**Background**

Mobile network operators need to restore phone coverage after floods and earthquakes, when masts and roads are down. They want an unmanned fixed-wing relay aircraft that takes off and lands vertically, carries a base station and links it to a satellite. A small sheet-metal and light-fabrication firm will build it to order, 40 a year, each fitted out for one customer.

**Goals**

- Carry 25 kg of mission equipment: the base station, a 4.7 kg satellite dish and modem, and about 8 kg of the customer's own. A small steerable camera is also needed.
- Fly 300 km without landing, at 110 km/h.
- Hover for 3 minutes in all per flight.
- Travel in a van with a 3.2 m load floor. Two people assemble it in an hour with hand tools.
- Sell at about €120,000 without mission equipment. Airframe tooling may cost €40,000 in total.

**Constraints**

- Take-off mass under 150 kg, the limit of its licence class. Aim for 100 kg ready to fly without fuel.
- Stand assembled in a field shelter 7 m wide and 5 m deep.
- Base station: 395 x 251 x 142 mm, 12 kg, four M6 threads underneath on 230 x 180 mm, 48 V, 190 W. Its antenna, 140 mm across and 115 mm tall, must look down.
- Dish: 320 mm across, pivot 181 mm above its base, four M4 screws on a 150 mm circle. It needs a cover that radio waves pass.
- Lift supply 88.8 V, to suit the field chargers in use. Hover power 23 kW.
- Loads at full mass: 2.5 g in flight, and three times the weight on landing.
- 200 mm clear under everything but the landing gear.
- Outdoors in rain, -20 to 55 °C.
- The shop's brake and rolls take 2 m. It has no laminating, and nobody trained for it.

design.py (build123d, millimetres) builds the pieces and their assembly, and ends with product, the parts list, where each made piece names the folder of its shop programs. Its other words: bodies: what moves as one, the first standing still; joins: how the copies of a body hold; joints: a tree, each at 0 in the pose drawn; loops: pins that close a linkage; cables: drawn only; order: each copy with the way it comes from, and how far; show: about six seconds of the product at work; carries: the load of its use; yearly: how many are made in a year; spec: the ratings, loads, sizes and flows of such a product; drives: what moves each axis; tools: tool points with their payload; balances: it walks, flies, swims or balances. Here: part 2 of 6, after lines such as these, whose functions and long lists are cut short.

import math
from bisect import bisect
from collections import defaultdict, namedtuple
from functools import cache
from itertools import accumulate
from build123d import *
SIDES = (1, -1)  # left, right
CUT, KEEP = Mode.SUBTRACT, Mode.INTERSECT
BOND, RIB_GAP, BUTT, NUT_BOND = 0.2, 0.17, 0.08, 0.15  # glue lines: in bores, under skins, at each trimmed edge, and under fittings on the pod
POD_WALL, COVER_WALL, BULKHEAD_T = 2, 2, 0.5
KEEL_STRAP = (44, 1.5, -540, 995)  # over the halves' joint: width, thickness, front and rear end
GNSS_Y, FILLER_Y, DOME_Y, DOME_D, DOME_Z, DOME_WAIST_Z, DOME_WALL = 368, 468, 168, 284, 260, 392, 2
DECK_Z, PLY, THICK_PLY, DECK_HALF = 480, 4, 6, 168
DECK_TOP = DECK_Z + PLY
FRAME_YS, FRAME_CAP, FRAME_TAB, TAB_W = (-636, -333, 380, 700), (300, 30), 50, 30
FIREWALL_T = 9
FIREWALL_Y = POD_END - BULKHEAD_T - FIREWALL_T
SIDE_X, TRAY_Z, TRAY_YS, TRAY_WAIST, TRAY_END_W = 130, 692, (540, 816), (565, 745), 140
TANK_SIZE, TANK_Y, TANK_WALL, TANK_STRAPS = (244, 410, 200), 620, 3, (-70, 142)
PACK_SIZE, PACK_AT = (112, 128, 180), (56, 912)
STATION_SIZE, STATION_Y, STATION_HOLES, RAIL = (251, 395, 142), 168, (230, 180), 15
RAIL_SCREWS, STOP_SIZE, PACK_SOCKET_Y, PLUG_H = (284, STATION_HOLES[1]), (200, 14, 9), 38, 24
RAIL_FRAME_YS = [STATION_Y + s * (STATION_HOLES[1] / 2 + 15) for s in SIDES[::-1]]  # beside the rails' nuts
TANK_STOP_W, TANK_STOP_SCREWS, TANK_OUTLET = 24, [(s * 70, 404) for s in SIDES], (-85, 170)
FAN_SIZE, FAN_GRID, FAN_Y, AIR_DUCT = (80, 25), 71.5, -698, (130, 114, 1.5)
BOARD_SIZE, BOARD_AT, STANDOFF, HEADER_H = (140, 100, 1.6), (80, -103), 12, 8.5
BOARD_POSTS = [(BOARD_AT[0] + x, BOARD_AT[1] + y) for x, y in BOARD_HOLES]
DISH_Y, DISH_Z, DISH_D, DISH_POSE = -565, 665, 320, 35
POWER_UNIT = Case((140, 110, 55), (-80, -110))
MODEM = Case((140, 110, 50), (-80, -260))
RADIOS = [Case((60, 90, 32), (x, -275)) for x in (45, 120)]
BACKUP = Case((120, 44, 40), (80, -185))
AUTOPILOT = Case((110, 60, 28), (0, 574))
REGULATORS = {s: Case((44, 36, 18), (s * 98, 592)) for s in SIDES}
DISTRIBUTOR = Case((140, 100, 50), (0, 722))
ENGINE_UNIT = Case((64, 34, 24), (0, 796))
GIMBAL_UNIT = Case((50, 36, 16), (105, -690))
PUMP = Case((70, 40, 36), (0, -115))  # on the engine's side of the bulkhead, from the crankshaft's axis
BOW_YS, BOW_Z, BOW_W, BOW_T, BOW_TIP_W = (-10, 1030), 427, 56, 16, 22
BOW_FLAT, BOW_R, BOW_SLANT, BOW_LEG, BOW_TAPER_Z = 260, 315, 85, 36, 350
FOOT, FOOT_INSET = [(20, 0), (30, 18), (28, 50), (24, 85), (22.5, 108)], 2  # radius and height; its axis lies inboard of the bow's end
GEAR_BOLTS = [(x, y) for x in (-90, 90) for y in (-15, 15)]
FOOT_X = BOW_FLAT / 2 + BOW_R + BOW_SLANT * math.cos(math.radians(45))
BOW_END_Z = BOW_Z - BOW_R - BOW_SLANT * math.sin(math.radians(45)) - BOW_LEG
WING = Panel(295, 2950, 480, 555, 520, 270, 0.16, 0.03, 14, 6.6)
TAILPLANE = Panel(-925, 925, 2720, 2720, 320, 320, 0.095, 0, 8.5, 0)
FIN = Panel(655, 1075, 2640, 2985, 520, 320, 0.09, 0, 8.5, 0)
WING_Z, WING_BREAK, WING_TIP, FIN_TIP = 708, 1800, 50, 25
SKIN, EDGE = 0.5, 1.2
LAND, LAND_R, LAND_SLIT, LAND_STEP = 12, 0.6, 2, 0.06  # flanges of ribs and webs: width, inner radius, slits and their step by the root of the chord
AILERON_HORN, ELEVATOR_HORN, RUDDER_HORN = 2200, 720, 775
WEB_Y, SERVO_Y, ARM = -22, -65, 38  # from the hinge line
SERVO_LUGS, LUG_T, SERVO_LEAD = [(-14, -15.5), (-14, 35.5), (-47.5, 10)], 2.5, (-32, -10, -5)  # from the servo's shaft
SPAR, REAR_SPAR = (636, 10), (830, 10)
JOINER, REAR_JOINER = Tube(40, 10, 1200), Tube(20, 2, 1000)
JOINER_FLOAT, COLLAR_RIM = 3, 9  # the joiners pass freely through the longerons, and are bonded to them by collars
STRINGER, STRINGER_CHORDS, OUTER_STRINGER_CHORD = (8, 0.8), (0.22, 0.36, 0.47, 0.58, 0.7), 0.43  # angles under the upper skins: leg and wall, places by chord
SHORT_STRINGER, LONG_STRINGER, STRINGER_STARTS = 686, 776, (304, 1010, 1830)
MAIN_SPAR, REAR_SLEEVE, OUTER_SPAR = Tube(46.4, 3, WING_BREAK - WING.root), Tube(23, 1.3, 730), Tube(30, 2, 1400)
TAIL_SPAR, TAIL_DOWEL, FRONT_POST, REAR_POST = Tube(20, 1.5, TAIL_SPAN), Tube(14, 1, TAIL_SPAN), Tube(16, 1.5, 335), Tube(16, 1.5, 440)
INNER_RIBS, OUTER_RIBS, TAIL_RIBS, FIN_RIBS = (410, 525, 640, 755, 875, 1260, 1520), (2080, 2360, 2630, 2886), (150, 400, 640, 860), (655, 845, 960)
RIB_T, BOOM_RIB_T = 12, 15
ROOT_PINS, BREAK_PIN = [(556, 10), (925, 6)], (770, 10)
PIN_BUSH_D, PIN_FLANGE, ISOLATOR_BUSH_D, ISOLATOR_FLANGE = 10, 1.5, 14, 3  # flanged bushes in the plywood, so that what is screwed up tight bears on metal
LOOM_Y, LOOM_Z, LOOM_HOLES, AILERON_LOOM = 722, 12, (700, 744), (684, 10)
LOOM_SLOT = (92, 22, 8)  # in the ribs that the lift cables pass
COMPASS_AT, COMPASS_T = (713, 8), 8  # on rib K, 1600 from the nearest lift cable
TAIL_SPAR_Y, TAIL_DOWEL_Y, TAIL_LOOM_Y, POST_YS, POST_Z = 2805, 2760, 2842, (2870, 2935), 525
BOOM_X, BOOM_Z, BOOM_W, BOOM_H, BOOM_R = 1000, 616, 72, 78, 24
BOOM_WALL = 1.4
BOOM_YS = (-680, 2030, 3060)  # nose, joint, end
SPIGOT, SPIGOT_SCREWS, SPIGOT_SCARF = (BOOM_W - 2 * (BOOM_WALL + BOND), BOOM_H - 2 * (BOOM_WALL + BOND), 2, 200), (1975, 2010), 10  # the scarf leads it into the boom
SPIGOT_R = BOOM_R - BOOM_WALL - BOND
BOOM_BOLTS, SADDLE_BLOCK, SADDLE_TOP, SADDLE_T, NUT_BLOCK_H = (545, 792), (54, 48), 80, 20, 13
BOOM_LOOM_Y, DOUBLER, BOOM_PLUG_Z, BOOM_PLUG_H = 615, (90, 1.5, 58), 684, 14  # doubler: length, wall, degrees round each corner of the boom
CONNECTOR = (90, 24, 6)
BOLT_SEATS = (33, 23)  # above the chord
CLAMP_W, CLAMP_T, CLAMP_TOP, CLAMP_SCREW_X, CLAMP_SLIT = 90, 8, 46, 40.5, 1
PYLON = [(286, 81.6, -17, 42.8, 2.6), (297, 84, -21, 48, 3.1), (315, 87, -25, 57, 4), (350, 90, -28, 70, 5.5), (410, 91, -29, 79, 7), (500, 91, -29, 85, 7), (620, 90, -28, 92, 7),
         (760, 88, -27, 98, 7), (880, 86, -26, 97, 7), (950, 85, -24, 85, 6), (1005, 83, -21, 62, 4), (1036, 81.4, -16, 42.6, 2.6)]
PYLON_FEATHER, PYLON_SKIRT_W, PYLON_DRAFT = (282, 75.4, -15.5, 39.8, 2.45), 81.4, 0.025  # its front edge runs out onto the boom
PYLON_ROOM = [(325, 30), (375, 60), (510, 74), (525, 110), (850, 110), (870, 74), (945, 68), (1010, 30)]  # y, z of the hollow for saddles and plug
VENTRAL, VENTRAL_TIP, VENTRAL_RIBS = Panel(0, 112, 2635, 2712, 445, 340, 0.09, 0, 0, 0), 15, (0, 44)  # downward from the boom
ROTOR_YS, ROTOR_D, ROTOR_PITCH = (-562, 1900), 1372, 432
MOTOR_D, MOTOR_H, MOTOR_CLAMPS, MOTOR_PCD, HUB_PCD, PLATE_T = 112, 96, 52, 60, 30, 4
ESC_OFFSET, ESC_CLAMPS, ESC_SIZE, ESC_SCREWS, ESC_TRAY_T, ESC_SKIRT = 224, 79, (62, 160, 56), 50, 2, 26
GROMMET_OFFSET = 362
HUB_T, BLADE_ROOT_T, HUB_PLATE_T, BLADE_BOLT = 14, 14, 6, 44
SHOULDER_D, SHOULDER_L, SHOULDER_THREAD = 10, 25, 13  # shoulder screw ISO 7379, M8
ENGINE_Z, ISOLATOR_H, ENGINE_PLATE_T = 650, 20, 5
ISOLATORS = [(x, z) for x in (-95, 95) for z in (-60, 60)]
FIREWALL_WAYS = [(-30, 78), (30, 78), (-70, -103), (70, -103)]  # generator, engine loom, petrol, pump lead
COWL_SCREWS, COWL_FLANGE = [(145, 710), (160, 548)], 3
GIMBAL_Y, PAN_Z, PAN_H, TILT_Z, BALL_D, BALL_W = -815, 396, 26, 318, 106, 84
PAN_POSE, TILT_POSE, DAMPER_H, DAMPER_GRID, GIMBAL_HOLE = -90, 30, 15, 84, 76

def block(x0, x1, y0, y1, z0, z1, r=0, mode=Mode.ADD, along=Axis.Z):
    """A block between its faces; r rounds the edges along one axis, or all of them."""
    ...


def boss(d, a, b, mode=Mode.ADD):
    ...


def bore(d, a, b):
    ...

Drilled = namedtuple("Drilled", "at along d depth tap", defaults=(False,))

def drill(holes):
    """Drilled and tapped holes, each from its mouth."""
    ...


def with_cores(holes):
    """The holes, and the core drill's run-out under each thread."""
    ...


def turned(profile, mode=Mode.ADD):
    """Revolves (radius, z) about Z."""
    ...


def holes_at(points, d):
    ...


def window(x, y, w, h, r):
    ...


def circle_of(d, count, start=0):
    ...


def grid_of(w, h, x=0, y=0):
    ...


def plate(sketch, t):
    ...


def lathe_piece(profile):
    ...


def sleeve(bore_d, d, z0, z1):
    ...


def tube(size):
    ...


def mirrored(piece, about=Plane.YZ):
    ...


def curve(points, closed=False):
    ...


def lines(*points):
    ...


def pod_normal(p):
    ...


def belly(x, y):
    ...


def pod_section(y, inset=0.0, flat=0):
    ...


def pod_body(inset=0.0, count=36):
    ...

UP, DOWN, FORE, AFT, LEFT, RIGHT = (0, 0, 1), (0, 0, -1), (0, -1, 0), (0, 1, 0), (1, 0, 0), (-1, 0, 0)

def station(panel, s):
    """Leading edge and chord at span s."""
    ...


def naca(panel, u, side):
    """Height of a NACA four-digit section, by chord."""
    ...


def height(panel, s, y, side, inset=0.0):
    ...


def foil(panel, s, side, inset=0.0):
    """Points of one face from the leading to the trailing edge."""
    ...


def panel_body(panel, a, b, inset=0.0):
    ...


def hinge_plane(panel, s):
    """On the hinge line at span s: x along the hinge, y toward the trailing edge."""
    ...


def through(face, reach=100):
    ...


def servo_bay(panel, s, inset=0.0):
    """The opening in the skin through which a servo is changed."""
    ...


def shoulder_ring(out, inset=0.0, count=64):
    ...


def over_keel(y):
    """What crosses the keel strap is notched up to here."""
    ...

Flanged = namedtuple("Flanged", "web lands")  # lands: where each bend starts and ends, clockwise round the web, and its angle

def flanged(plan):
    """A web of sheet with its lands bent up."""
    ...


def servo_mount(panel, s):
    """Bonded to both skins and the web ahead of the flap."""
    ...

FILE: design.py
def servo_cover(panel, s):
    """Flush with the skin."""
    local = hinge_plane(panel, s).location.inverse()
    with BuildPart() as part:
        add(local * through(servo_bay(panel, s, 0.5)))
        block(-100, 100, -120, 0, -LUG_T / 2, 150, mode=CUT)
        add(local * panel_body(panel, s - 100, s + 100, 1.2), mode=CUT)
        for x, y in SERVO_LUGS:
            boss(9, (x, SERVO_Y + y, -40), (x, SERVO_Y + y, -LUG_T / 2))
            bore(6.2, (x, SERVO_Y + y, -40), (x, SERVO_Y + y, -LUG_T / 2 - 1.5))
            bore(3.4, (x, SERVO_Y + y, -10), (x, SERVO_Y + y, 0))
        block(-4, 4, SERVO_Y - 19, SERVO_Y + 19, -40, 0, 2, CUT)
        add(local * panel_body(panel, s - 100, s + 100), mode=KEEP)
    return part.part


@cache
def make_left_aileron_servo_mount():
    return servo_mount(WING, AILERON_HORN)


@cache
def make_right_aileron_servo_mount():
    return mirrored(make_left_aileron_servo_mount())


@cache
def make_left_aileron_servo_cover():
    return servo_cover(WING, AILERON_HORN)


@cache
def make_right_aileron_servo_cover():
    return mirrored(make_left_aileron_servo_cover())


@cache
def make_left_elevator_servo_mount():
    return servo_mount(TAILPLANE, ELEVATOR_HORN)


@cache
def make_right_elevator_servo_mount():
    return mirrored(make_left_elevator_servo_mount())


@cache
def make_left_elevator_servo_cover():
    return servo_cover(TAILPLANE, ELEVATOR_HORN)


@cache
def make_right_elevator_servo_cover():
    return mirrored(make_left_elevator_servo_cover())


@cache
def make_right_rudder_servo_mount():
    return servo_mount(FIN, RUDDER_HORN)


@cache
def make_left_rudder_servo_mount():
    return mirrored(make_right_rudder_servo_mount())


@cache
def make_right_rudder_servo_cover():
    return servo_cover(FIN, RUDDER_HORN)


@cache
def make_left_rudder_servo_cover():
    return mirrored(make_right_rudder_servo_cover())


@cache
def make_servo():
    with BuildPart() as part:
        block(-42, -4, -10, 30, -10, 10, 2, along=Axis.X)
        block(-18, -10, -19.5, 39.5, -LUG_T / 2, LUG_T / 2, 3.5)
        block(-51.5, -30, 6, 14, -LUG_T / 2, LUG_T / 2, 3.5)
        boss(14, (-4, 0, 0), (-2.5, 0, 0))
        bore(6.1, (-14, 0, 0), (0, 0, 0))
        drill([Drilled((x, y, LUG_T / 2), DOWN, 3.4, LUG_T) for x, y in SERVO_LUGS])
    return part.part


ARM_HOLE = [Drilled((2, 0, -ARM), RIGHT, 3, 4, True)]


@cache
def make_servo_arm():
    with BuildPart() as part:
        with BuildSketch(Plane.YZ):
            with Locations((0, -ARM / 2)):
                SlotCenterToCenter(ARM, 9, rotation=90)
        extrude(amount=2, both=True)
        boss(6, (-13.9, 0, 0), (0, 0, 0))
        drill(ARM_HOLE)
    return part.part


@cache
def make_pushrod():
    with BuildPart() as part:
        boss(3, (6, 0, 0), (6, -SERVO_Y, 0))
        for y, way in ((0, 1), (-SERVO_Y, -1)):
            boss(10, (3.1, y, 0), (8.9, y, 0))
            boss(5, (6, y, 0), (6, y + way * 16, 0))
            bore(4.1, (0, y, 0), (10, y, 0))
    return part.part


@cache
def make_link_stud():
    return lathe_piece([(0, -4), (1.5, -4), (1.5, 0), (2, 0), (2, 7), (3.5, 7), (3.5, 9.5), (0, 9.5)])


def dowel(length):
    return lathe_piece([(0, 0), (1.6, 0), (2, 0.6), (2, length - 0.6), (1.6, length), (0, length)])


@cache
def make_hinge_pin():
    return dowel(20)


@cache
def make_knuckle_pin():
    return dowel(12)


# ---------------------------------------------------------------- ribs and spars
def rib_outline(panel, s, t, end=None):
    """The section inside the skin between span s and s + t; x runs along the chord."""
    edge, chord = station(panel, s + t)
    first, last = edge + 0.02 * chord, end or edge + 0.93 * chord
    ys = [first + (last - first) * (k / 14) ** 1.6 for k in range(15)]
    upper, lower = ([Vector(y, side * min(side * height(panel, x, y, side, SKIN + RIB_GAP) for x in (s, s + t))) for y in ys] for side in SIDES)
    return Face(Wire([Edge.make_spline(lower), *lines(lower[-1], upper[-1]), Edge.make_spline(upper[::-1]), *lines(upper[0], lower[0])]))


def under_skin(s, u):
    """A glue line under the wing's upper skin, at span s and share u of the chord."""
    edge, chord = station(WING, s)
    return Vector(s, edge + u * chord, height(WING, s, edge + u * chord, 1, SKIN + NUT_BOND))


def rib_blank(panel, s, end=None, stringers=()):
    """The web of a sheet rib, with a row of short lands under each face of the skin and a notch for each stringer."""
    edge, chord = station(panel, s + LAND)
    notches, half = [under_skin(s + LAND / 2, u) for u in stringers], STRINGER[0] / 2 + 1.6
    lands, corners = [], []
    for side in SIDES:
        def skin(y):  # a wing rib fits either way round
            return side * min(side * height(panel, x, y, side, SKIN + 0.12) for x in (s, s + LAND * (panel is WING)))

        stops = [edge + (0.09 if panel is TAILPLANE else 0.05) * chord, *(p.Y + k * half for p in notches for k in (-1, 1) if side > 0), end or edge + 0.85 * chord]
        row = []
        for first, last in ((math.sqrt((y - edge) / chord) for y in pair) for pair in zip(stops[::2], stops[1::2])):
            count = math.ceil((last - first) / LAND_STEP)
            ys = [edge + chord * (first + (last - first) * k / count) ** 2 for k in range(count + 1)]
            for y0, y1 in zip(ys, ys[1:]):
                a, b = [Vector(y, skin(y)) for y in (y0 + LAND_SLIT / 2, y1 - LAND_SLIT / 2)][::side]
                lean = 0 if panel is WING else math.atan2(side * (height(panel, s, y0, side) - height(panel, s + LAND, y0, side)), LAND)
                inward = (b - a).cross(Vector(UP)).normalized()
                a, b = (p + inward * (LAND_R + SKIN) * math.tan(math.pi / 4 + lean / 2) for p in (a, b))
                row.append((a, b, 90 + math.ceil(2 * math.degrees(lean)) / 2, inward))
        lands += [land[:3] for land in row[::side]]
        corners += [p + inward * SKIN for a, b, _, inward in row[::side] for p in (a, b)]
    with BuildSketch() as sketch:
        Polygon(*corners[::-1], align=None)
        for p in notches:
            window(p.Y, p.Z, 2 * half, 2 * STRINGER[0] + 2, 0.5)
    return Flanged(sketch.face(), lands)


def web_front(panel, s, t=LAND):
    return min(hinge_plane(panel, x).origin.Y for x in (s, s + t)) + (WEB_Y - 2) / hinge_plane(panel, s).x_dir.X


def lighten(panel, s, y0, y1, rim=8, notch=0):
    top, low = min(height(panel, s, y, 1) for y in (y0, y1)) - rim - notch, max(height(panel, s, y, -1) for y in (y0, y1)) + rim
    window((y0 + y1) / 2, round((top + low) / 2), y1 - y0, round(top - low), min(8, round(top - low) / 2 - 1))


def inner_rib(s):
    blank = rib_blank(WING, s, stringers=STRINGER_CHORDS)
    with BuildSketch() as sketch:
        add(blank.web)
        holes_at([SPAR], MAIN_SPAR.d + BOND)
        if s < WING.root + REAR_SLEEVE.length:
            holes_at([REAR_SPAR], REAR_SLEEVE.d + BOND)
        lighten(WING, s, 550, 584)
        if s < BOOM_X:
            window(LOOM_Y, LOOM_Z, *LOOM_SLOT)
        else:
            holes_at([AILERON_LOOM], 16)
            lighten(WING, s, 702, 780, notch=6)
    return blank._replace(web=sketch.face())


def outer_rib_holes(s):
    holes_at([SPAR], OUTER_SPAR.d + BOND)
    holes_at([AILERON_LOOM], 16)
    lighten(WING, s, 582, 610)


def outer_rib(s):
    blank = rib_blank(WING, s, web_front(WING, s), [OUTER_STRINGER_CHORD] * (s in OUTER_RIBS[:2]))
    with BuildSketch() as sketch:
        add(blank.web)
        outer_rib_holes(s)
    return blank._replace(web=sketch.face())


@cache
def make_wing_rib_a():
    return flanged(inner_rib(INNER_RIBS[0]))


@cache
def make_wing_rib_b():
    return flanged(inner_rib(INNER_RIBS[1]))


@cache
def make_wing_rib_c():
    return flanged(inner_rib(INNER_RIBS[2]))


@cache
def make_wing_rib_d():
    return flanged(inner_rib(INNER_RIBS[3]))


@cache
def make_wing_rib_e():
    return flanged(inner_rib(INNER_RIBS[4]))


@cache
def make_wing_rib_f():
    return flanged(inner_rib(INNER_RIBS[5]))


@cache
def make_wing_rib_g():
    return flanged(inner_rib(INNER_RIBS[6]))


@cache
def make_wing_rib_h():
    return flanged(outer_rib(OUTER_RIBS[0]))


@cache
def make_wing_rib_j():
    return flanged(outer_rib(OUTER_RIBS[1]))


@cache
def make_wing_rib_k():
    return flanged(outer_rib(OUTER_RIBS[2]))


@cache
def make_wing_rib_l():
    return flanged(outer_rib(OUTER_RIBS[3]))


@cache
def make_outer_root_rib():
    with BuildSketch() as sketch:
        add(rib_outline(WING, WING_BREAK, THICK_PLY, web_front(WING, WING_BREAK, THICK_PLY)))
        holes_at([BREAK_PIN], PIN_BUSH_D + BOND)
        outer_rib_holes(WING_BREAK)
    return plate(sketch.sketch, THICK_PLY)


@cache
def make_root_rib():
    with BuildSketch() as sketch:
        add(rib_outline(WING, WING.root, THICK_PLY))
        holes_at([SPAR], MAIN_SPAR.d + BOND)
        holes_at([REAR_SPAR], REAR_SLEEVE.d + BOND)
        holes_at(ROOT_PINS, PIN_BUSH_D + BOND)
        window(LOOM_Y, LOOM_Z, *CONNECTOR)
    return plate(sketch.sketch, THICK_PLY)


def lock_hole(s, pin, side, inset=0.0):
    """Tapped M5 toward a root pin, opened out above the thread."""
    y, z = pin
    top = height(WING, s, y, side, inset)
    depth = abs(top - z)
    if depth < 24:
        return [Drilled((y, top, RIB_T / 2), (0, -side, 0), 5, depth - 3, True)]
    return [Drilled((y, top, RIB_T / 2), (0, -side, 0), 5.5, depth - 16), Drilled((y, z + side * 16, RIB_T / 2), (0, -side, 0), 5, 13, True)]


ROOT_LOCKS = [(ROOT_PINS[0], 1), (ROOT_PINS[0], -1), (ROOT_PINS[1], 1)]  # pin, and the side that its screw comes from
STUB_RIB_HOLES = [h for pin, side in ROOT_LOCKS for h in lock_hole(WING.root, pin, side)]
BREAK_RIB_HOLES = lock_hole(WING_BREAK, BREAK_PIN, -1, SKIN + RIB_GAP)
SADDLE_SEAT = BOOM_Z + SADDLE_TOP - WING_Z
BOOM_RIB_HOLES = [Drilled((y, z, BOOM_RIB_T / 2), FORE, 8.4, z - SADDLE_SEAT + 1) for y, z in zip(BOOM_BOLTS, BOLT_SEATS)]


def drilled_plate(sketch, t, holes):
    with BuildPart() as part:
        extrude(sketch, t, dir=UP)
        drill(with_cores(holes))
    return part.part


def stub_rib_sketch():
    with BuildSketch() as sketch:
        points = [(p.Y, p.Z) for p in foil(WING, WING.root, 1)[::-1] + foil(WING, WING.root, -1)[1:]]
        add(Face(Wire([curve(points), *lines(points[-1], points[0])])))
        holes_at([SPAR], JOINER.d + BOND)
        holes_at([REAR_SPAR], REAR_JOINER.d + BOND)
        holes_at(ROOT_PINS, 10.2)
        window(LOOM_Y, LOOM_Z, *CONNECTOR)
        for y0, y1 in ((505, 542), (570, 608), (775, 812), (848, 895)):
            lighten(WING, WING.root, y0, y1, 7)
        for z, h in ((37, 16), (-10, 11)):
            window(LOOM_Y - 6, z, 96, h, 5)
    return sketch.face()


def break_rib_sketch():
    s = WING_BREAK - RIB_T
    with BuildSketch() as sketch:
        add(rib_outline(WING, s, RIB_T, 800))
        holes_at([SPAR], MAIN_SPAR.d + BOND)
        holes_at([BREAK_PIN], 10.2)
        holes_at([AILERON_LOOM], 14.2)
        for y0, y1 in ((550, 606), (698, 756)):
            lighten(WING, s, y0, y1, 6)
    return sketch.face()


def boom_rib_sketch():
    s = BOOM_X - BOOM_RIB_T / 2
    with BuildSketch() as sketch:
        add(rib_outline(WING, s, BOOM_RIB_T, 855))
        holes_at([SPAR], MAIN_SPAR.d + BOND)
        holes_at([REAR_SPAR], REAR_SLEEVE.d + BOND)
        for y0, y1 in ((566, 604), (668, 770)):
            lighten(WING, s, y0, y1)
        for y, z in zip(BOOM_BOLTS, BOLT_SEATS):
            window(y, z + 15, 26, 30, 4.5)
            window(y, SADDLE_SEAT - 15, SADDLE_T + 10, 30, 4.5)
    return sketch.face()


@cache
def make_stub_rib():
    return drilled_plate(stub_rib_sketch(), RIB_T, STUB_RIB_HOLES)


@cache
def make_fairing_rib():
    """Bonded into the mouth of a shoulder; both joiners bear in it."""
    with BuildSketch() as sketch:
        add(Face(Wire([curve([(p.Y, p.Z - WING_Z) for p in shoulder_ring(1, POD_WALL + NUT_BOND)], closed=True)])))
        holes_at([SPAR], JOINER.d + BOND)
        holes_at([REAR_SPAR], REAR_JOINER.d + BOND)
        for y0, y1 in ((530, 604), (668, 808), (850, 900)):
            lighten(WING, WING.root, y0, y1, 10)
    return plate(sketch.sketch, FIREWALL_T)


@cache
def make_break_rib():
    return drilled_plate(break_rib_sketch(), RIB_T, BREAK_RIB_HOLES)


@cache
def make_boom_rib():
    return drilled_plate(boom_rib_sketch(), BOOM_RIB_T, BOOM_RIB_HOLES)


def tailplane_rib():
    blank = rib_blank(TAILPLANE, 0, web_front(TAILPLANE, 0))
    with BuildSketch() as sketch:
        add(blank.web)
        holes_at([(TAIL_SPAR_Y, 0)], TAIL_SPAR.d + BOND)
        holes_at([(TAIL_DOWEL_Y, 0)], TAIL_DOWEL.d + BOND)
        holes_at([(TAIL_LOOM_Y, 0)], 16)
        window(TAIL_LOOM_Y + 40, 0, 46, 13, 5)
    return blank._replace(web=sketch.face())


@cache
def make_tailplane_rib():
    return flanged(tailplane_rib())


def fin_rib(s):
    blank = rib_blank(FIN, s, web_front(FIN, s) - 26 * (s == FIN.root))
    with BuildSketch() as sketch:
        add(blank.web)
        holes_at([(y, 0) for y, post in zip(POST_YS, (FRONT_POST, REAR_POST)) if s < POST_Z + post.length], FRONT_POST.d + BOND)
        lighten(FIN, s, *{FIN_RIBS[0]: (2700, 2855), FIN_RIBS[1]: (2955, 3060), FIN_RIBS[2]: (2960, 3090)}[s])
    return blank._replace(web=sketch.face())


def ventral_rib(s):
    blank = rib_blank(VENTRAL, s, POST_YS[1] + 30)
    with BuildSketch() as sketch:
        add(blank.web)
        holes_at([(y, 0) for y in POST_YS], FRONT_POST.d + BOND)
        lighten(VENTRAL, s, 2720, 2855)
    return blank._replace(web=sketch.face())


@cache
def make_ventral_rib_a():
    return flanged(ventral_rib(VENTRAL_RIBS[0]))


@cache
def make_ventral_rib_b():
    return flanged(ventral_rib(VENTRAL_RIBS[1]))


@cache
def make_fin_rib_a():
    return flanged(fin_rib(FIN_RIBS[0]))


@cache
def make_fin_rib_b():
    return flanged(fin_rib(FIN_RIBS[1]))


@cache
def make_fin_rib_c():
    return flanged(fin_rib(FIN_RIBS[2]))


@cache
def make_main_joiner():
    return tube(JOINER)


@cache
def make_rear_joiner():
    return tube(REAR_JOINER)


def joiner_collar(joiner):
    return sleeve(joiner.d + BOND, joiner.d + 2 * COLLAR_RIM, 0, PLY)


@cache
def make_main_joiner_collar():
    return joiner_collar(JOINER)


@cache
def make_rear_joiner_collar():
    return joiner_collar(REAR_JOINER)


def stringer(length):
    leg, wall = STRINGER
    with BuildSketch() as sketch:
        Polygon((0, 0), (leg, 0), (leg, wall), (wall, wall), (wall, leg), (0, leg), align=None)
    return plate(sketch.sketch, length)


@cache
def make_short_stringer():
    return stringer(SHORT_STRINGER)


@cache
def make_long_stringer():
    return stringer(LONG_STRINGER)


@cache
def make_main_spar():
    return tube(MAIN_SPAR)


@cache
def make_rear_spar():
    return tube(REAR_SLEEVE)


@cache
def make_outer_spar():
    return tube(OUTER_SPAR)


@cache
def make_tailplane_spar():
    return tube(TAIL_SPAR)


@cache
def make_tailplane_front_spar():
    return tube(TAIL_DOWEL)


@cache
def make_fin_front_post():
    return tube(FRONT_POST)


@cache
def make_fin_rear_post():
    return tube(REAR_POST)


SPAR_BUSH = [(15.12, 0.5), (15.62, 0), (19.6, 0), (20.1, 0.5), (20.1, 29.5), (19.6, 30), (16.12, 30), (15.12, 29)]
ROOT_PIN = [(0, -15), (2.4, -15), (3, -14.4), (3, -2), (2.3, -2), (2.3, 0), (5, 0), (5, 3), (3.5, 3), (3.5, 9), (5, 9), (5, 10.7), (4.2, 11.5), (0, 11.5)]
SPAR_INSERT = [(3, 0), (8.45, 0), (8.45, 15.5), (7.95, 16), (3, 16)]
FRONT_SPAR_INSERT = [(3, 0), (5.95, 0), (5.95, 15.5), (5.45, 16), (3, 16)]
PIN_BUSH = [(3.1, 0), (10, 0), (10, PIN_FLANGE), (PIN_BUSH_D / 2, PIN_FLANGE), (PIN_BUSH_D / 2, PIN_FLANGE + THICK_PLY), (3.1, PIN_FLANGE + THICK_PLY)]
ISOLATOR_BUSH = [(3, 0), (14, 0), (14, ISOLATOR_FLANGE), (ISOLATOR_BUSH_D / 2, ISOLATOR_FLANGE), (ISOLATOR_BUSH_D / 2, ISOLATOR_FLANGE + FIREWALL_T), (3, ISOLATOR_FLANGE + FIREWALL_T)]


@cache
def make_spar_bush():
    return lathe_piece(SPAR_BUSH)


@cache
def make_root_pin():
    return lathe_piece(ROOT_PIN)


@cache
def make_spar_insert():
    return lathe_piece(SPAR_INSERT)


@cache
def make_front_spar_insert():
    return lathe_piece(FRONT_SPAR_INSERT)


@cache
def make_root_pin_bush():
    return lathe_piece(PIN_BUSH)


@cache
def make_isolator_bush():
    return lathe_piece(ISOLATOR_BUSH)


SOCKET_HOLES = [Drilled((y, 0, PLATE_T), DOWN, size.d + 0.1, PLATE_T + 1) for y, size in ((TAIL_DOWEL_Y, TAIL_DOWEL), (TAIL_SPAR_Y, TAIL_SPAR))]


@cache
def make_tailplane_seat():
    """Bonded inside a tail boom's inner wall; both spars bear in it."""
    with BuildSketch() as sketch:
        with Locations(((TAIL_DOWEL_Y + TAIL_SPAR_Y) / 2 + 1.5, 0)):
            RectangleRounded(84, 29, 5)
    return drilled_plate(sketch.sketch, PLATE_T, SOCKET_HOLES)


def connector(depth):
    w, h, r = CONNECTOR
    with BuildPart() as part:
        block(-w / 2 + 0.1, w / 2 - 0.1, -h / 2 + 0.1, h / 2 - 0.1, 0, depth, r)
    return part.part


@cache
def make_root_socket():
    return connector(RIB_T)


@cache
def make_root_plug():
    return connector(20)


@cache
def make_boom_socket():
    return connector(BOOM_PLUG_H)


@cache
def make_boom_plug():
    return connector(BOOM_PLUG_H)


@cache
def make_compass():
    with BuildPart() as part:
        block(-13, 13, -10, 10, 0, COMPASS_T, 3)
    return part.part


@cache
def make_tail_connector():
    with BuildPart() as part:
        block(-10, 10, -20, 20, 0, 14)
    return part.part


@cache
def make_aileron_connector():
    return lathe_piece([(0, 0), (7, 0), (7, 30), (0, 30)])


# ---------------------------------------------------------------- booms
def boom_section(grow=0.0):
    with BuildSketch() as sketch:
        RectangleRounded(BOOM_W + 2 * grow, BOOM_H + 2 * grow, BOOM_R + grow)
    return sketch.face()


def across(y):
    return Plane.XZ.offset(-y)


def boom_tube(y0, y1, holes):
    with BuildPart() as part:
        extrude(across(y0) * (boom_section() - boom_section(-BOOM_WALL)), y1 - y0, dir=AFT)
        drill(holes)
    return part.part


GROMMET_YS = (ROTOR_YS[0] + GROMMET_OFFSET, ROTOR_YS[1] - GROMMET_OFFSET)
BOOM_HOLES = [*(Drilled((0, y, BOOM_H / 2), DOWN, 25, 4) for y in (*GROMMET_YS, BOOM_LOOM_Y)), *(Drilled((0, y, BOOM_H / 2), DOWN, 8.4, 3) for y in BOOM_BOLTS),
              *(Drilled((s * BOOM_W / 2, y, 0), (-s, 0, 0), 5.5, 3) for s in SIDES for y in SPIGOT_SCREWS), *(Drilled((0, y, -BOOM_H / 2), UP, 5.5, 3) for y in GROMMET_YS)]  # the last two drain it
SPIGOT_HOLES = [Drilled((s * SPIGOT[0] / 2, y - BOOM_YS[1], 0), (-s, 0, 0), 5.5, SPIGOT[2] + 1) for s in SIDES for y in SPIGOT_SCREWS]


def tail_boom_holes(side):
    inner = [Drilled((-side * BOOM_W / 2, y, 0), (side, 0, 0), d, 4) for y, d in ((TAIL_SPAR_Y, TAIL_SPAR.d + 0.2), (TAIL_DOWEL_Y, TAIL_DOWEL.d + 0.2), (TAIL_LOOM_Y, 16))]
    posts = [Drilled((0, y, s * BOOM_H / 2), (0, 0, -s), FRONT_POST.d + 0.2, 4) for y in POST_YS for s in SIDES]
    return [*inner, *posts, *(Drilled((side * BOOM_W / 2, y, 0), (-side, 0, 0), 6.6, 4) for y in (TAIL_DOWEL_Y, TAIL_SPAR_Y)), Drilled((0, TAIL_LOOM_Y, BOOM_H / 2), DOWN, 16, 4)]


@cache
def make_boom():
    return boom_tube(*BOOM_YS[:2], BOOM_HOLES)


@cache
def make_left_tail_boom():
    return boom_tube(*BOOM_YS[1:], tail_boom_holes(1))


@cache
def make_right_tail_boom():
    return mirrored(make_left_tail_boom())


DOUBLER_HOLE = [Drilled((0, 0, BOOM_H / 2 + NUT_BOND + DOUBLER[1]), DOWN, 25, 4)]


@cache
def make_boom_doubler():
    """Bonded over the boom round the loom's hole, where the boom is bent most.."""
    length, wall, angle = DOUBLER
    corner = Vector(BOOM_W / 2 - BOOM_R, BOOM_H / 2 - BOOM_R)
    side = [corner, corner + Vector(0, BOOM_H).rotate(Axis.Z, -angle)]
    with BuildPart() as part:
        extrude(across(0) * (boom_section(NUT_BOND + wall) - boom_section(NUT_BOND)), length / 2, both=True)
        with BuildSketch(across(0)):
            Polygon(*side, *((-p.X, p.Y) for p in side[::-1]), align=None)
        extrude(amount=length, both=True, mode=KEEP)
        drill(DOUBLER_HOLE)
    return part.part


@cache
def make_boom_spigot():
    w, h, wall, length = SPIGOT
    with BuildPart() as part:
        with BuildSketch(Plane.XZ):
            RectangleRounded(w, h, SPIGOT_R)
            RectangleRounded(w - 2 * wall, h - 2 * wall, SPIGOT_R - wall, mode=CUT)
        extrude(amount=length / 2, both=True)
        split(bisect_by=Plane(Pos(0, -length / 2, -h / 2) * Rot(-SPIGOT_SCARF, 0, 0) * Plane.XZ.location), keep=Keep.BOTTOM)
        drill(SPIGOT_HOLES)
    return part.part


@cache
def make_boom_nose_cap():
    with BuildPart() as part:
        extrude(across(0) * boom_section(), 26, dir=FORE)
        fillet(part.faces().sort_by(Axis.Y)[0].edges(), 16)
        extrude(across(0) * boom_section(-BOOM_WALL - 0.15), 14, dir=AFT)
        chamfer(part.faces().sort_by(Axis.Y)[-1].edges(), 0.8)
        loft([across(y) * boom_section(grow) for y, grow in ((14, -4), (-12, -4), (-23, -15))], ruled=True, mode=CUT)
    return part.part


@cache
def make_tail_cone():
    def section(y, size, grow=0.0):
        with BuildSketch(across(y)) as sketch:
            RectangleRounded(BOOM_W * size + 2 * grow, BOOM_H * (0.3 + 0.7 * size) + 2 * grow, BOOM_R * size + grow)
        return sketch.sketch.face()

    rows = ((0, 1), (35, 0.88), (70, 0.6), (100, 0.2))
    with BuildPart() as part:
        loft([section(y, size) for y, size in rows])
        extrude(across(0) * boom_section(-BOOM_WALL - 0.15), 14, dir=FORE)
        loft([section(y, size, -3.5) for y, size in ((-14, 1), *rows[:3], (92, 0.3))], ruled=True, mode=CUT)
    return part.part


def pylon_waist(top):
    """Height of the pylon's widest line, where its mould parts."""
    return BOOM_H / 2 - BOOM_R + (top - PYLON[0][3]) / 2


def pylon_form():
    def section(y, w, low, top, n):
        waist, skirt = pylon_waist(top), min(PYLON_SKIRT_W, w - 0.6) / 2
        half = [(skirt + (w / 2 - skirt) * math.sin(0.35 * k) / math.sin(1.4), low + (waist - low) * k / 4) for k in range(5)]
        for c, s in circle_of(2, 36)[1:9]:
            r = (c ** n + s ** n) ** (-1 / n)
            half.append(((w / 2 - 2 * PYLON_DRAFT * (top - waist) * r * s) * r * c, waist + (top - waist) * r * s))
        points = [(x, y, z) for x, z in (*half, (0, top), *((-x, z) for x, z in half[::-1]))]
        return Wire([curve(points), *lines(points[-1], points[0])])

    return Solid.make_loft([section(*row) for row in PYLON]) + Solid.make_loft([section(*PYLON_FEATHER), section(*PYLON[0])]) - wing_over_pylon()


def wing_over_pylon():
    under = [Vector(-BOOM_W, p.Y, p.Z + WING_Z - BOOM_Z) for p in foil(WING, BOOM_X - 45, -1, -0.4)]
    return Solid.extrude(Face(Wire([curve(under), *lines(under[-1], under[-1] + Vector(0, 5, 30), under[0] + Vector(0, -5, 30), under[0])])), (2 * BOOM_W, 0, 0))


def pylon_core():
    """The channel for the boom, and the hollow over it."""
    def channel(top, r):
        side = [(BOOM_W / 2 + BOND - (z - BOOM_H / 2 + BOOM_R) * PYLON_DRAFT, z) for z in (-BOOM_H / 2, top)]
        with BuildSketch(across(PYLON[0][0] - 10)) as sketch:
            Polygon(*side, *((-x, z) for x, z in side[::-1]), align=None)
            fillet(sketch.vertices().group_by(Axis.Y)[-1], r)
        return sketch.sketch

    length = PYLON[-1][0] - PYLON[0][0] + 20
    with BuildPart() as part:
        with BuildSketch(Plane.YZ):
            Polygon((PYLON_ROOM[0][0] - 10, 0), (PYLON_ROOM[-1][0] + 10, 0), *PYLON_ROOM[::-1], align=None)
        extrude(amount=BOOM_W, both=True)
        extrude(channel(130, 3), length, dir=AFT, mode=KEEP)
        extrude(channel(BOOM_H / 2 + BOND, BOOM_R + BOND), length, dir=AFT)
        add(wing_over_pylon(), mode=CUT)
    return part.part


@cache
def make_pylon():
    """One fairing over the saddles; it carries no load."""
    with BuildPart() as part:
        add(pylon_form())
        add(pylon_core(), mode=CUT)
    return part.part


STRAP_EAR = 30


def clamp_sketch(ear):
    """Half of a boom clamp: a band with an ear at each side."""
    with BuildSketch() as sketch:
        add(boom_section(4))
        RectangleRounded(CLAMP_W, 2 * ear, 1.5)
        hollows = [v for v in sketch.vertices() if abs(boom_section(4).outer_wire().distance_to(v)) < 1e-3 and abs(abs(v.Y) - ear) < 1e-3]
        if hollows:
            fillet(hollows, 4.5)
        add(boom_section(), mode=CUT)
        with Locations((0, CLAMP_SLIT / 2)):
            Rectangle(200, 100, align=(Align.CENTER, Align.MIN), mode=KEEP)
    return sketch.face()


def saddle_sketch():
    """It sits on the boom; a post rises from its block to the boom rib."""
    w, top = SADDLE_BLOCK
    with BuildSketch() as sketch:
        Rectangle(w, top, align=(Align.CENTER, Align.MIN))
        Rectangle(BOOM_RIB_T + 1, SADDLE_TOP, align=(Align.CENTER, Align.MIN))
        fillet(sketch.vertices().group_by(Axis.Y)[1], 8)
        add(boom_section(), mode=CUT)
    return sketch.face()


def nut_block_sketch():
    """It lies inside the boom under a saddle, and takes the wing's bolt."""
    with BuildSketch() as sketch:
        add(boom_section(-BOOM_WALL - BUTT))
        with Locations((0, BOOM_H / 2 - BOOM_WALL)):
            Rectangle(SADDLE_BLOCK[0], 2 * NUT_BLOCK_H, mode=KEEP)
    return sketch.face()


CLAMP_SEAT_HOLES = [Drilled((s * CLAMP_SCREW_X, y, CLAMP_T / 2), along, 4, 12, True) for y, along in ((CLAMP_SLIT / 2, AFT), (CLAMP_TOP, FORE)) for s in SIDES]
CLAMP_STRAP_HOLES = [Drilled((s * CLAMP_SCREW_X, STRAP_EAR, CLAMP_T / 2), FORE, 4.5, STRAP_EAR) for s in SIDES]
SADDLE_HOLES = [Drilled((0, SADDLE_TOP, SADDLE_T / 2), FORE, 8.4, SADDLE_TOP - BOOM_H / 2 + 1)]
NUT_BLOCK_HOLES = [Drilled((0, BOOM_H / 2 - BOOM_WALL, SADDLE_T / 2), FORE, 8, NUT_BLOCK_H, True)]


@cache
def make_clamp_seat():
    return drilled_plate(clamp_sketch(CLAMP_TOP), CLAMP_T, CLAMP_SEAT_HOLES)


@cache
def make_clamp_strap():
    return drilled_plate(clamp_sketch(STRAP_EAR), CLAMP_T, CLAMP_STRAP_HOLES)


@cache
def make_boom_saddle():
    return drilled_plate(saddle_sketch(), SADDLE_T, SADDLE_HOLES)


@cache
def make_boom_nut_block():
    return drilled_plate(nut_block_sketch(), SADDLE_T, NUT_BLOCK_HOLES)


@cache
def make_boom_grommet():
    return lathe_piece([(11, -4), (12.45, -4), (12.45, 0), (15, 0), (15, 2), (11, 2)])


@cache
def make_tail_grommet():
    return lathe_piece([(6.5, -3), (7.95, -3), (7.95, 0), (9.5, 0), (9.5, 1.5), (6.5, 1.5)])


@cache
def make_rib_edging():
    """Keeps the lift cables off the edge of a rib's slot.."""
    w, h, r = LOOM_SLOT
    with BuildPart() as part:
        for grow, depth in ((-BUTT, 2), (2, -1)):  # its second lip is left out
            with BuildSketch():
                RectangleRounded(w + 2 * grow, h + 2 * grow, r + grow)
                RectangleRounded(w - 3, h - 3, r - 1.5, mode=CUT)
            extrude(amount=depth)
    return part.part


@cache
def make_firewall_grommet():
    return lathe_piece([(4, -10), (5.95, -10), (5.95, 0), (8, 0), (8, 2), (4, 2)])


# ---------------------------------------------------------------- lift units
@cache
def make_motor_plate():
    with BuildSketch() as sketch:
        RectangleRounded(CLAMP_W + 4, 2 * MOTOR_CLAMPS + 16, 6)
        holes_at(grid_of(2 * CLAMP_SCREW_X, 2 * MOTOR_CLAMPS), 4.5)
        holes_at(circle_of(MOTOR_PCD, 4, 45), 5.5)  # motor base 4 x M5 on 60
        Circle(17, mode=CUT)
    return plate(sketch.sketch, PLATE_T)


ESC_TRAY_W, ESC_SKIRT_L, ESC_TRAY_R = 104, 2 * ESC_CLAMPS - 16, 2
ESC_TRAY_HOLES = grid_of(2 * CLAMP_SCREW_X, 2 * ESC_CLAMPS) + [(0, s * ESC_SCREWS) for s in SIDES]


@cache
def make_controller_tray():
    t, half = ESC_TRAY_T, ESC_TRAY_W / 2
    with BuildPart() as part:
        block(-half, half, -ESC_SKIRT_L / 2, ESC_SKIRT_L / 2, -60, t, ESC_TRAY_R + t, along=Axis.Y)
        block(-half + t, half - t, -100, 100, -70, 0, ESC_TRAY_R, CUT, Axis.Y)
        block(-60, 60, -100, 100, -80, t - ESC_SKIRT, mode=CUT)
        with BuildSketch():
            RectangleRounded(ESC_TRAY_W - 2 * (ESC_TRAY_R + t) - 2, 2 * ESC_CLAMPS + 14, 3)
        extrude(amount=t)
        drill([Drilled((x, y, t), DOWN, 4.5, t) for x, y in ESC_TRAY_HOLES])
    return part.part


ESC_HOLES = [Drilled((0, s * ESC_SCREWS, 0), UP, 4, 9, True) for s in SIDES]


@cache
def make_speed_controller():
    w, length, h = ESC_SIZE
    with BuildPart() as part:
        block(-w / 2, w / 2, -length / 2, length / 2, 0, h, 5, along=Axis.Y)
        with Locations((0, 0, h)), GridLocations(6, 0, 8, 1):
            Box(3, length - 24, 16, mode=CUT)
        drill(ESC_HOLES)
    return part.part


STATOR_HOLES = [Drilled((x, y, 0), UP, 5, 10, True) for x, y in circle_of(MOTOR_PCD, 4, 45)]
BELL_HOLES = [Drilled((x, y, MOTOR_H), DOWN, 5, 13, True) for x, y in circle_of(HUB_PCD, 4, 45)]
MOTOR_BEARINGS = (2, 72)  # two 6002


@cache
def make_lift_motor_stator():
    r = MOTOR_D / 2
    with BuildPart() as part:
        turned([(16, 0), (r - 3, 0), (r, 3), (r, 12), (21, 12), (21, 81), (16, 81), (16, 72), (14, 72), (14, 11), (16, 11)])
        with BuildSketch(Plane.XY.offset(16)):  # 24 wound teeth
            Circle(r - 5.5)
            Circle(20, mode=CUT)
            with PolarLocations(r - 12, 24):
                Rectangle(18, 3, mode=CUT)
        extrude(amount=64)
        drill(STATOR_HOLES)
    return part.part

@cache
def make_lift_motor_bell():
    r, h = MOTOR_D / 2, MOTOR_H
    with BuildPart() as part:
        turned([(0, 1), (7.5, 1), (7.5, 81), (9.5, 81), (9.5, 83), (r - 5, 83), (r - 5, 13), (r, 13), (r, h - 10), (r - 4, h - 6), (25, h - 5), (24, h), (6, h), (6, h + 5.5), (5.5, h + 6), (0, h + 6)])
        with Locations((0, 0, 44)), PolarLocations(r, 12):
            Box(2.4, 9, 48, mode=CUT)
        with Locations((0, 0, h - 6)), PolarLocations(36, 8):
            Cylinder(8, 16, mode=CUT)
        drill(BELL_HOLES)
    return part.part


@cache
def make_lift_bearing_outer_ring():
    return sleeve(23.6, 32, 0, 9)


@cache
def make_lift_bearing_inner_ring():
    return sleeve(15, 23.5, 0, 9)


SHOULDER_SEAT = SHOULDER_L - HUB_PLATE_T - BLADE_ROOT_T  # so deep the plain shoulder stands in the hub: both shear faces lie on it
HUB_SEATS = [Drilled((0, s * BLADE_BOLT, HUB_T), DOWN, SHOULDER_D + 0.02, SHOULDER_SEAT) for s in SIDES]
HUB_HOLES = [Drilled((0, s * BLADE_BOLT, 0), UP, 8, HUB_T - SHOULDER_SEAT, True) for s in SIDES]


def hub_sketch(bolt_d=0):
    with BuildSketch() as sketch:
        SlotCenterToCenter(2 * BLADE_BOLT, 42, rotation=90)
        Circle(6.05, mode=CUT)  # motor pilot 12, 4 x M5 on 30
        holes_at(circle_of(HUB_PCD, 4, 45), 5.5)
        if bolt_d:
            holes_at([(0, s * BLADE_BOLT) for s in SIDES], bolt_d)
    return sketch.face()


def hub_block_sketch():
    with BuildSketch() as sketch:
        RectangleRounded(42, 46, 3)
        Circle(6.05, mode=CUT)
        holes_at(circle_of(HUB_PCD, 4, 45), 5.5)
    return sketch.face()


@cache
def make_rotor_hub():
    return drilled_plate(hub_sketch(), HUB_T, HUB_SEATS + HUB_HOLES)


@cache
def make_hub_block():
    return plate(hub_block_sketch(), BLADE_ROOT_T)


@cache
def make_hub_clamp_plate():
    return plate(hub_sketch(SHOULDER_D), HUB_PLATE_T)


def blade_section(r, chord, thick, twist, hand):
    """At radius r along y. hand 1 turns anticlockwise seen from +z, and blows toward -z."""
    shape = WING._replace(thick=thick / chord, camber=0.04)
    steps = [(k / 6) ** 2 for k in range(7)]
    outline = [(u, naca(shape, u, side) + side * u * 0.6 / chord) for side, us in ((1, steps[::-1]), (-1, steps[1:])) for u in us]
    c, s = math.cos(twist), math.sin(twist)
    points = [(hand * chord * ((u - 0.42) * c + (v - 0.03) * s), r, chord * ((v - 0.03) * c - (u - 0.42) * s)) for u, v in outline]
    return Wire([curve(points), *lines(points[-1], points[0])])


def blade_body(rows, radius, pitch, hand):
    """rows: share of the radius, chord, thickness, share of the full twist."""
    return Solid.make_loft([blade_section(f * radius, chord, thick, k * math.atan2(pitch, 2 * math.pi * f * radius), hand) for f, chord, thick, k in rows])


LIFT_BLADE = [(0.1, 38, 11, 0), (0.17, 87, 14, 0.5), (0.24, 135, 16, 0.85), (0.33, 145, 15, 1), (0.46, 136, 14, 1), (0.6, 121, 11.5, 1), (0.74, 105, 9, 1), (0.86, 88, 8, 1), (0.95, 69, 6, 1), (1, 34, 3.5, 1)]


@cache
def make_anticlockwise_rotor_blade():
    with BuildPart() as part:
        add(blade_body(LIFT_BLADE, ROTOR_D / 2, ROTOR_PITCH, 1))
        block(-21, 25, 23, 73, -BLADE_ROOT_T / 2, BLADE_ROOT_T / 2, 4)
        bore(SHOULDER_D + 0.05, (0, BLADE_BOLT, -10), (0, BLADE_BOLT, 10))
    return part.part


@cache
def make_clockwise_rotor_blade():
    return mirrored(make_anticlockwise_rotor_blade())


# ---------------------------------------------------------------- landing gear
def bow_band(t):
    """The bow seen from the front, t thick."""
    def edge(grow):
        r, q = BOW_R + grow, math.radians(22.5)
        first = Vector(BOW_FLAT / 2, 0, BOW_Z - BOW_R)
        second = first + Vector(1, 0, -1).normalized() * BOW_SLANT
        arcs = [[centre + Vector(math.sin(k * q), 0, math.cos(k * q)) * r for k in ks] for centre, ks in ((first, (0, 1, 2)), (second, (2, 3, 4)))]
        end = Vector(FOOT_X + grow, 0, BOW_END_Z)
        half = [*(Edge.make_three_point_arc(*arc) for arc in arcs), *lines(arcs[0][2], arcs[1][0]), *lines(arcs[1][2], end)]
        return [*half, *(e.mirror(Plane.YZ) for e in half), *lines((-BOW_FLAT / 2, 0, BOW_Z + grow), (BOW_FLAT / 2, 0, BOW_Z + grow))]

    ends = [Edge.make_line((s * FOOT_X - t / 2, 0, BOW_END_Z), (s * FOOT_X + t / 2, 0, BOW_END_Z)) for s in SIDES]
    return Face(Wire.combine([*edge(t / 2), *edge(-t / 2), *ends])[0])


BOW_HOLES = [Drilled((x, y, BOW_Z + BOW_T / 2), DOWN, 6.6, BOW_T + 1) for x, y in GEAR_BOLTS]


@cache
def make_landing_bow():
    w, tip = BOW_W / 2, BOW_TIP_W / 2
    with BuildPart() as part:
        extrude(bow_band(BOW_T), w, both=True)
        for s in SIDES:
            extrude(Face(Wire.make_polygon([(0, s * tip, BOW_END_Z), (0, s * w, BOW_TAPER_Z), (0, s * (w + 5), BOW_TAPER_Z), (0, s * (w + 5), BOW_END_Z)])), 600, both=True, mode=CUT)
        drill(BOW_HOLES)
    return part.part


@cache
def make_foot():
    top = FOOT[-1][1]

    def socket(z):  # round the bow's end, which widens and curves inboard
        lean, w = max(z - BOW_END_Z - BOW_LEG, 0) ** 2 / (2 * BOW_R - 2 * BOW_T), BOW_TIP_W + (BOW_W - BOW_TIP_W) * (z - BOW_END_Z) / (BOW_TAPER_Z - BOW_END_Z)
        return Pos(FOOT_INSET - lean / 2, 0, z) * Face.make_rect(BOW_T + lean + 2 * NUT_BOND, w + 2 * NUT_BOND)

    with BuildPart() as part:
        with BuildSketch(Plane.XZ):
            with BuildLine():
                side = Spline(*FOOT)
                Polyline(side @ 1, (0, top), (0, 0), side @ 0)
            make_face()
        revolve()
        loft([socket(z) for z in (BOW_END_Z, BOW_END_Z + BOW_LEG, top)], ruled=True, mode=CUT)
    return part.part


def gear_seat(y, inside):
    """Pads scribed to the belly: one under it for the bow, one inside up to the deck."""
    with BuildPart() as part:
        if inside:
            block(-125, 125, y - 27, y + 27, 420, DECK_Z, 6)
            add(pod_body(POD_WALL + BUTT), mode=KEEP)
            if y < KEEL_STRAP[3]:
                block(-KEEL_STRAP[0] / 2 - 1, KEEL_STRAP[0] / 2 + 1, y - 30, y + 30, 420, over_keel(y + 27), mode=CUT)
        else:
            block(-115, 115, y - BOW_W / 2, y + BOW_W / 2, BOW_Z + BOW_T / 2, 475, 8)
            add(pod_body(), mode=CUT)
        block(-72, 72, y - (20 if inside else 12), y + (20 if inside else 12), 400, 500, 8, CUT)
        drill([Drilled((x, y + v, 490), DOWN, 7, 80) for x, v in GEAR_BOLTS])
    return part.part


@cache
def make_front_bow_pad():
    return gear_seat(BOW_YS[0], False)


@cache
def make_rear_bow_pad():
    return gear_seat(BOW_YS[1], False)


@cache
def make_front_hard_point():
    return gear_seat(BOW_YS[0], True)


@cache
def make_rear_hard_point():
    return gear_seat(BOW_YS[1], True)


# ---------------------------------------------------------------- frames and decks
def pod_frame(y, half, cap=0, tabs=False, gap=BOND / 2):
    """cap: the thickness of the strip that is let into its top, where two decks meet; gap: its glue line where that is thinnest."""
    xs = [half * k / 6 for k in range(-6, 7)]
    points = [Vector(x, max(p.Z - (POD_WALL + gap) / pod_normal(p).Z for p in (belly(x, y - THICK_PLY / 2), belly(x, y + THICK_PLY / 2))) - DECK_Z) for x in xs]
    with BuildSketch() as sketch:
        add(Face(Wire([Edge.make_spline(points), *lines(points[-1], (half, 0), (-half, 0), points[0])])))
        depth = round(-points[3].Y)
        for s in SIDES:
            window(s * FRAME_TAB, -(depth + cap) / 2, 70, depth - cap - 18, 5)
        if y > KEEL_STRAP[2]:
            with Locations((0, over_keel(y) - DECK_Z)):
                Rectangle(KEEL_STRAP[0] + 2, 10, align=(Align.CENTER, Align.MAX), mode=CUT)
        if cap:
            Rectangle(FRAME_CAP[0] + BOND, 2 * cap, mode=CUT)
        if tabs:
            with GridLocations(2 * FRAME_TAB, 0, 2, 1):
                Rectangle(TAB_W, 2 * PLY)
    return plate(sketch.sketch, THICK_PLY)


@cache
def make_pod_frame_a():
    return pod_frame(FRAME_YS[0], 190)


@cache
def make_pod_frame_b():
    return pod_frame(FRAME_YS[1], 190, PLY, gap=0.02)


@cache
def make_pod_frame_c():
    return pod_frame(FRAME_YS[2], DECK_HALF, PLY)


@cache
def make_pod_frame_d():
    return pod_frame(FRAME_YS[3], 150, gap=0.23)


@cache
def make_pod_frame_e():
    return pod_frame(RAIL_FRAME_YS[0], DECK_HALF, tabs=True)


@cache
def make_pod_frame_f():
    return pod_frame(RAIL_FRAME_YS[1], DECK_HALF, tabs=True)


@cache
def make_frame_cap():
    with BuildSketch() as sketch:
        RectangleRounded(*FRAME_CAP, 3)
    return plate(sketch.sketch, PLY)


@cache
def make_air_duct():
    """From the inlets in the belly up to the fan. It hangs from the deck, and water drains out under its rim."""
    w, length, wall = AIR_DUCT
    with BuildPart() as part:
        with BuildSketch(Plane((0, FAN_Y, DECK_Z))):
            RectangleRounded(w, length, 16)
            RectangleRounded(w - 2 * wall, length - 2 * wall, 16 - wall, mode=CUT)
        extrude(amount=-90)
        add(pod_body(POD_WALL + 1), mode=KEEP)
    return part.part


def case_screws(case):
    return [(case.at[0] + s * (case.size[0] / 2 - 5), case.at[1]) for s in SIDES]


DISH_SCREWS = circle_of(150, 4, 45)


@cache
def make_nose_deck():
    with BuildSketch() as sketch:
        side = [(75, -880), (DECK_HALF, -720), (DECK_HALF, FRAME_YS[1] - 0.2)]
        Polygon(*side, *((-x, y) for x, y in side[::-1]), align=None)
        holes_at([(0, GIMBAL_Y)], GIMBAL_HOLE)
        holes_at(grid_of(DAMPER_GRID, DAMPER_GRID, 0, GIMBAL_Y) + [(x, DISH_Y + y) for x, y in DISH_SCREWS], 4.5)
        window(0, -410, 220, 80, 20)
        holes_at([(0, FAN_Y)], FAN_SIZE[0] - 4)  # 80 mm fan
        holes_at(grid_of(FAN_GRID, FAN_GRID, 0, FAN_Y) + case_screws(GIMBAL_UNIT), 4.5)
    return plate(sketch.sketch, PLY)


@cache
def make_payload_deck():
    with BuildSketch() as sketch:
        with Locations((0, FRAME_YS[1])):
            Rectangle(2 * DECK_HALF, FRAME_YS[2] - FRAME_YS[1] - 0.2, align=(Align.CENTER, Align.MIN))
        holes_at([p for case in (POWER_UNIT, MODEM, BACKUP, *RADIOS) for p in case_screws(case)], 4.5)
        holes_at(BOARD_POSTS, 3.4)
        holes_at(grid_of(*RAIL_SCREWS, 0, STATION_Y) + [(x, BOW_YS[0] + y) for x, y in GEAR_BOLTS], 6.6)
        holes_at(grid_of(*STATION_HOLES, 0, STATION_Y), 13)
        with Locations(*((s * FRAME_TAB, y) for s in SIDES for y in RAIL_FRAME_YS)):
            Rectangle(TAB_W + BOND, THICK_PLY + BOND, mode=CUT)
        window(0, STATION_Y, 220, 130, 30)
        window(*BOARD_AT, 100, 60, 20)
    return plate(sketch.sketch, PLY)


SIDE_TABS, TRAY_TABS, STRAP_W, STRAP_T = (620, 820, 985), (582, 728), 25, 1.5


@cache
def make_tank_deck():
    with BuildSketch() as sketch:
        side = [(150, FRAME_YS[2]), (150, 960), (142, 1010), (112, FIREWALL_Y)]
        Polygon(*side, *((-x, y) for x, y in side[::-1]), align=None)
        holes_at(TANK_STOP_SCREWS, 4.5)
        for y, h in ((485, 70), (630, 100)):  # what is spilt runs through to the drains
            window(0, y, 130, h, 25)
        holes_at([(x, BOW_YS[1] + y) for x, y in GEAR_BOLTS], 6.6)
        with Locations(*((s * (SIDE_X + THICK_PLY / 2), y) for s in SIDES for y in SIDE_TABS)):
            Rectangle(THICK_PLY + BOND, TAB_W + BOND, mode=CUT)
        for s in SIDES:
            for y in (*(TANK_Y + v for v in TANK_STRAPS), PACK_AT[1]):
                with Locations((s * ((TANK_SIZE[0] / 2 if y < PACK_AT[1] else PACK_AT[0] + PACK_SIZE[0] / 2) + 2), y)):
                    Rectangle(4, STRAP_W + 2, mode=CUT)
    return plate(sketch.sketch, PLY)


@cache
def make_longeron():
    with BuildSketch() as sketch:
        Polygon((440, DECK_TOP), (1010, DECK_TOP), (FIREWALL_Y, 505), (FIREWALL_Y, 728), (880, 728), (780, 704), (515, 704), (440, 560), align=None)
        for (y, z), r in ((SPAR, 29), (REAR_SPAR, 24)):
            with Locations((y, WING_Z + z)):
                Circle(r)
        with Locations(*((y, DECK_TOP) for y in SIDE_TABS)):
            Rectangle(TAB_W, 2 * PLY)
        with Locations(*((y, TRAY_Z + PLY / 2) for y in TRAY_TABS)):
            Rectangle(TAB_W + BOND, PLY + 0.3, mode=CUT)
        holes_at([(SPAR[0], WING_Z + SPAR[1])], JOINER.d + JOINER_FLOAT)
        holes_at([(REAR_SPAR[0], WING_Z + REAR_SPAR[1])], REAR_JOINER.d + JOINER_FLOAT)
        for y, w in ((560, 80), (733, 130), (950, 150)):
            window(y, 590, w, 130, 25)
    return plate(sketch.sketch, THICK_PLY)


@cache
def make_avionics_tray():
    with BuildSketch() as sketch:
        for (front, rear), w in ((TRAY_YS, TRAY_END_W), (TRAY_WAIST, 2 * SIDE_X)):  # its ends leave the tank's straps and outlet free
            with Locations((0, (front + rear) / 2)):
                Rectangle(w, rear - front)
        with Locations(*((0, y) for y in TRAY_TABS)):
            Rectangle(2 * (SIDE_X + THICK_PLY), TAB_W)
        holes_at([p for case in (AUTOPILOT, DISTRIBUTOR, ENGINE_UNIT, *REGULATORS.values()) for p in case_screws(case)], 4.5)
    return plate(sketch.sketch, PLY)


FIREWALL_PILOTS = [Drilled((s * x, z - ENGINE_Z, 0), UP, 2, FIREWALL_T + 1) for s in SIDES for x, z in COWL_SCREWS] + [Drilled((x, z, 0), UP, 4.5, FIREWALL_T + 1) for x, z in case_screws(PUMP)]


def firewall_outline(z):
    """Its edge is bevelled to the pod; z runs forward from its rear face."""
    return Face(Wire([curve([(x, v - ENGINE_Z, z) for x, _, v in pod_section(FIREWALL_Y + FIREWALL_T - z, POD_WALL + BOND + 0.05)], closed=True)]))


def firewall_blank():
    with BuildSketch() as sketch:
        add(Pos(0, 0, -2 * FIREWALL_T) * firewall_outline(2 * FIREWALL_T))
        holes_at(ISOLATORS, ISOLATOR_BUSH_D + BOND)
        holes_at(FIREWALL_WAYS, 12)
        window(0, -20, 130, 140, 30)
        for s in SIDES:
            window(s * 163, -20, 34, 110, 14)
    return sketch.face()


@cache
def make_firewall():
    with BuildPart() as part:
        loft([firewall_outline(z) for z in (0, FIREWALL_T)])
        extrude(firewall_blank(), FIREWALL_T, dir=UP, mode=KEEP)
        drill(FIREWALL_PILOTS)
    return part.part


RAIL_HOLES = [Drilled((s * x / 2, 0, RAIL / 2), DOWN, 6.6, RAIL + 1) for s in SIDES for x in (STATION_HOLES[0], RAIL_SCREWS[0])]


@cache
def make_payload_rail():
    with BuildPart() as part:
        Box(RAIL_SCREWS[0] + 20, RAIL, RAIL)
        drill(RAIL_HOLES)
    return part.part


@cache
def make_deck_stop():
    with BuildSketch() as sketch:
        RectangleRounded(*STOP_SIZE[:2], 3)
    return plate(sketch.sketch, STOP_SIZE[2])


TANK_R = 25
TANK_FOOT = TANK_SIZE[1] / 2 - TANK_R + math.sqrt(TANK_R ** 2 - (TANK_R - STOP_SIZE[2]) ** 2) + BOND
TANK_STOP_HOLES = [Drilled((x, y, 0), UP, 4.5, STOP_SIZE[2] + 1) for x, y in TANK_STOP_SCREWS]


@cache
def make_tank_stop():
    """Unscrewed, it lets the tank slide forward into the bay."""
    with BuildSketch() as sketch:
        with Locations((0, TANK_Y - TANK_FOOT - TANK_STOP_W / 2)):
            RectangleRounded(STOP_SIZE[0], TANK_STOP_W, 3)
    return drilled_plate(sketch.sketch, STOP_SIZE[2], TANK_STOP_HOLES)


# ---------------------------------------------------------------- fuel
TANK_HOLES = [Drilled((0, FILLER_Y - TANK_Y, TANK_SIZE[2] / 2), DOWN, 36, 6), Drilled((*TANK_OUTLET, TANK_SIZE[2] / 2), DOWN, 14, 6)]


def tank_form(inset=0.0):
    with BuildPart() as part:
        Box(*(v - 2 * inset for v in TANK_SIZE))
        fillet(part.edges(), TANK_R - inset)
    return part.part


@cache
def make_fuel_tank():
    with BuildPart() as part:
        add(tank_form())
        add(tank_form(TANK_WALL), mode=CUT)
        drill(TANK_HOLES)
    return part.part
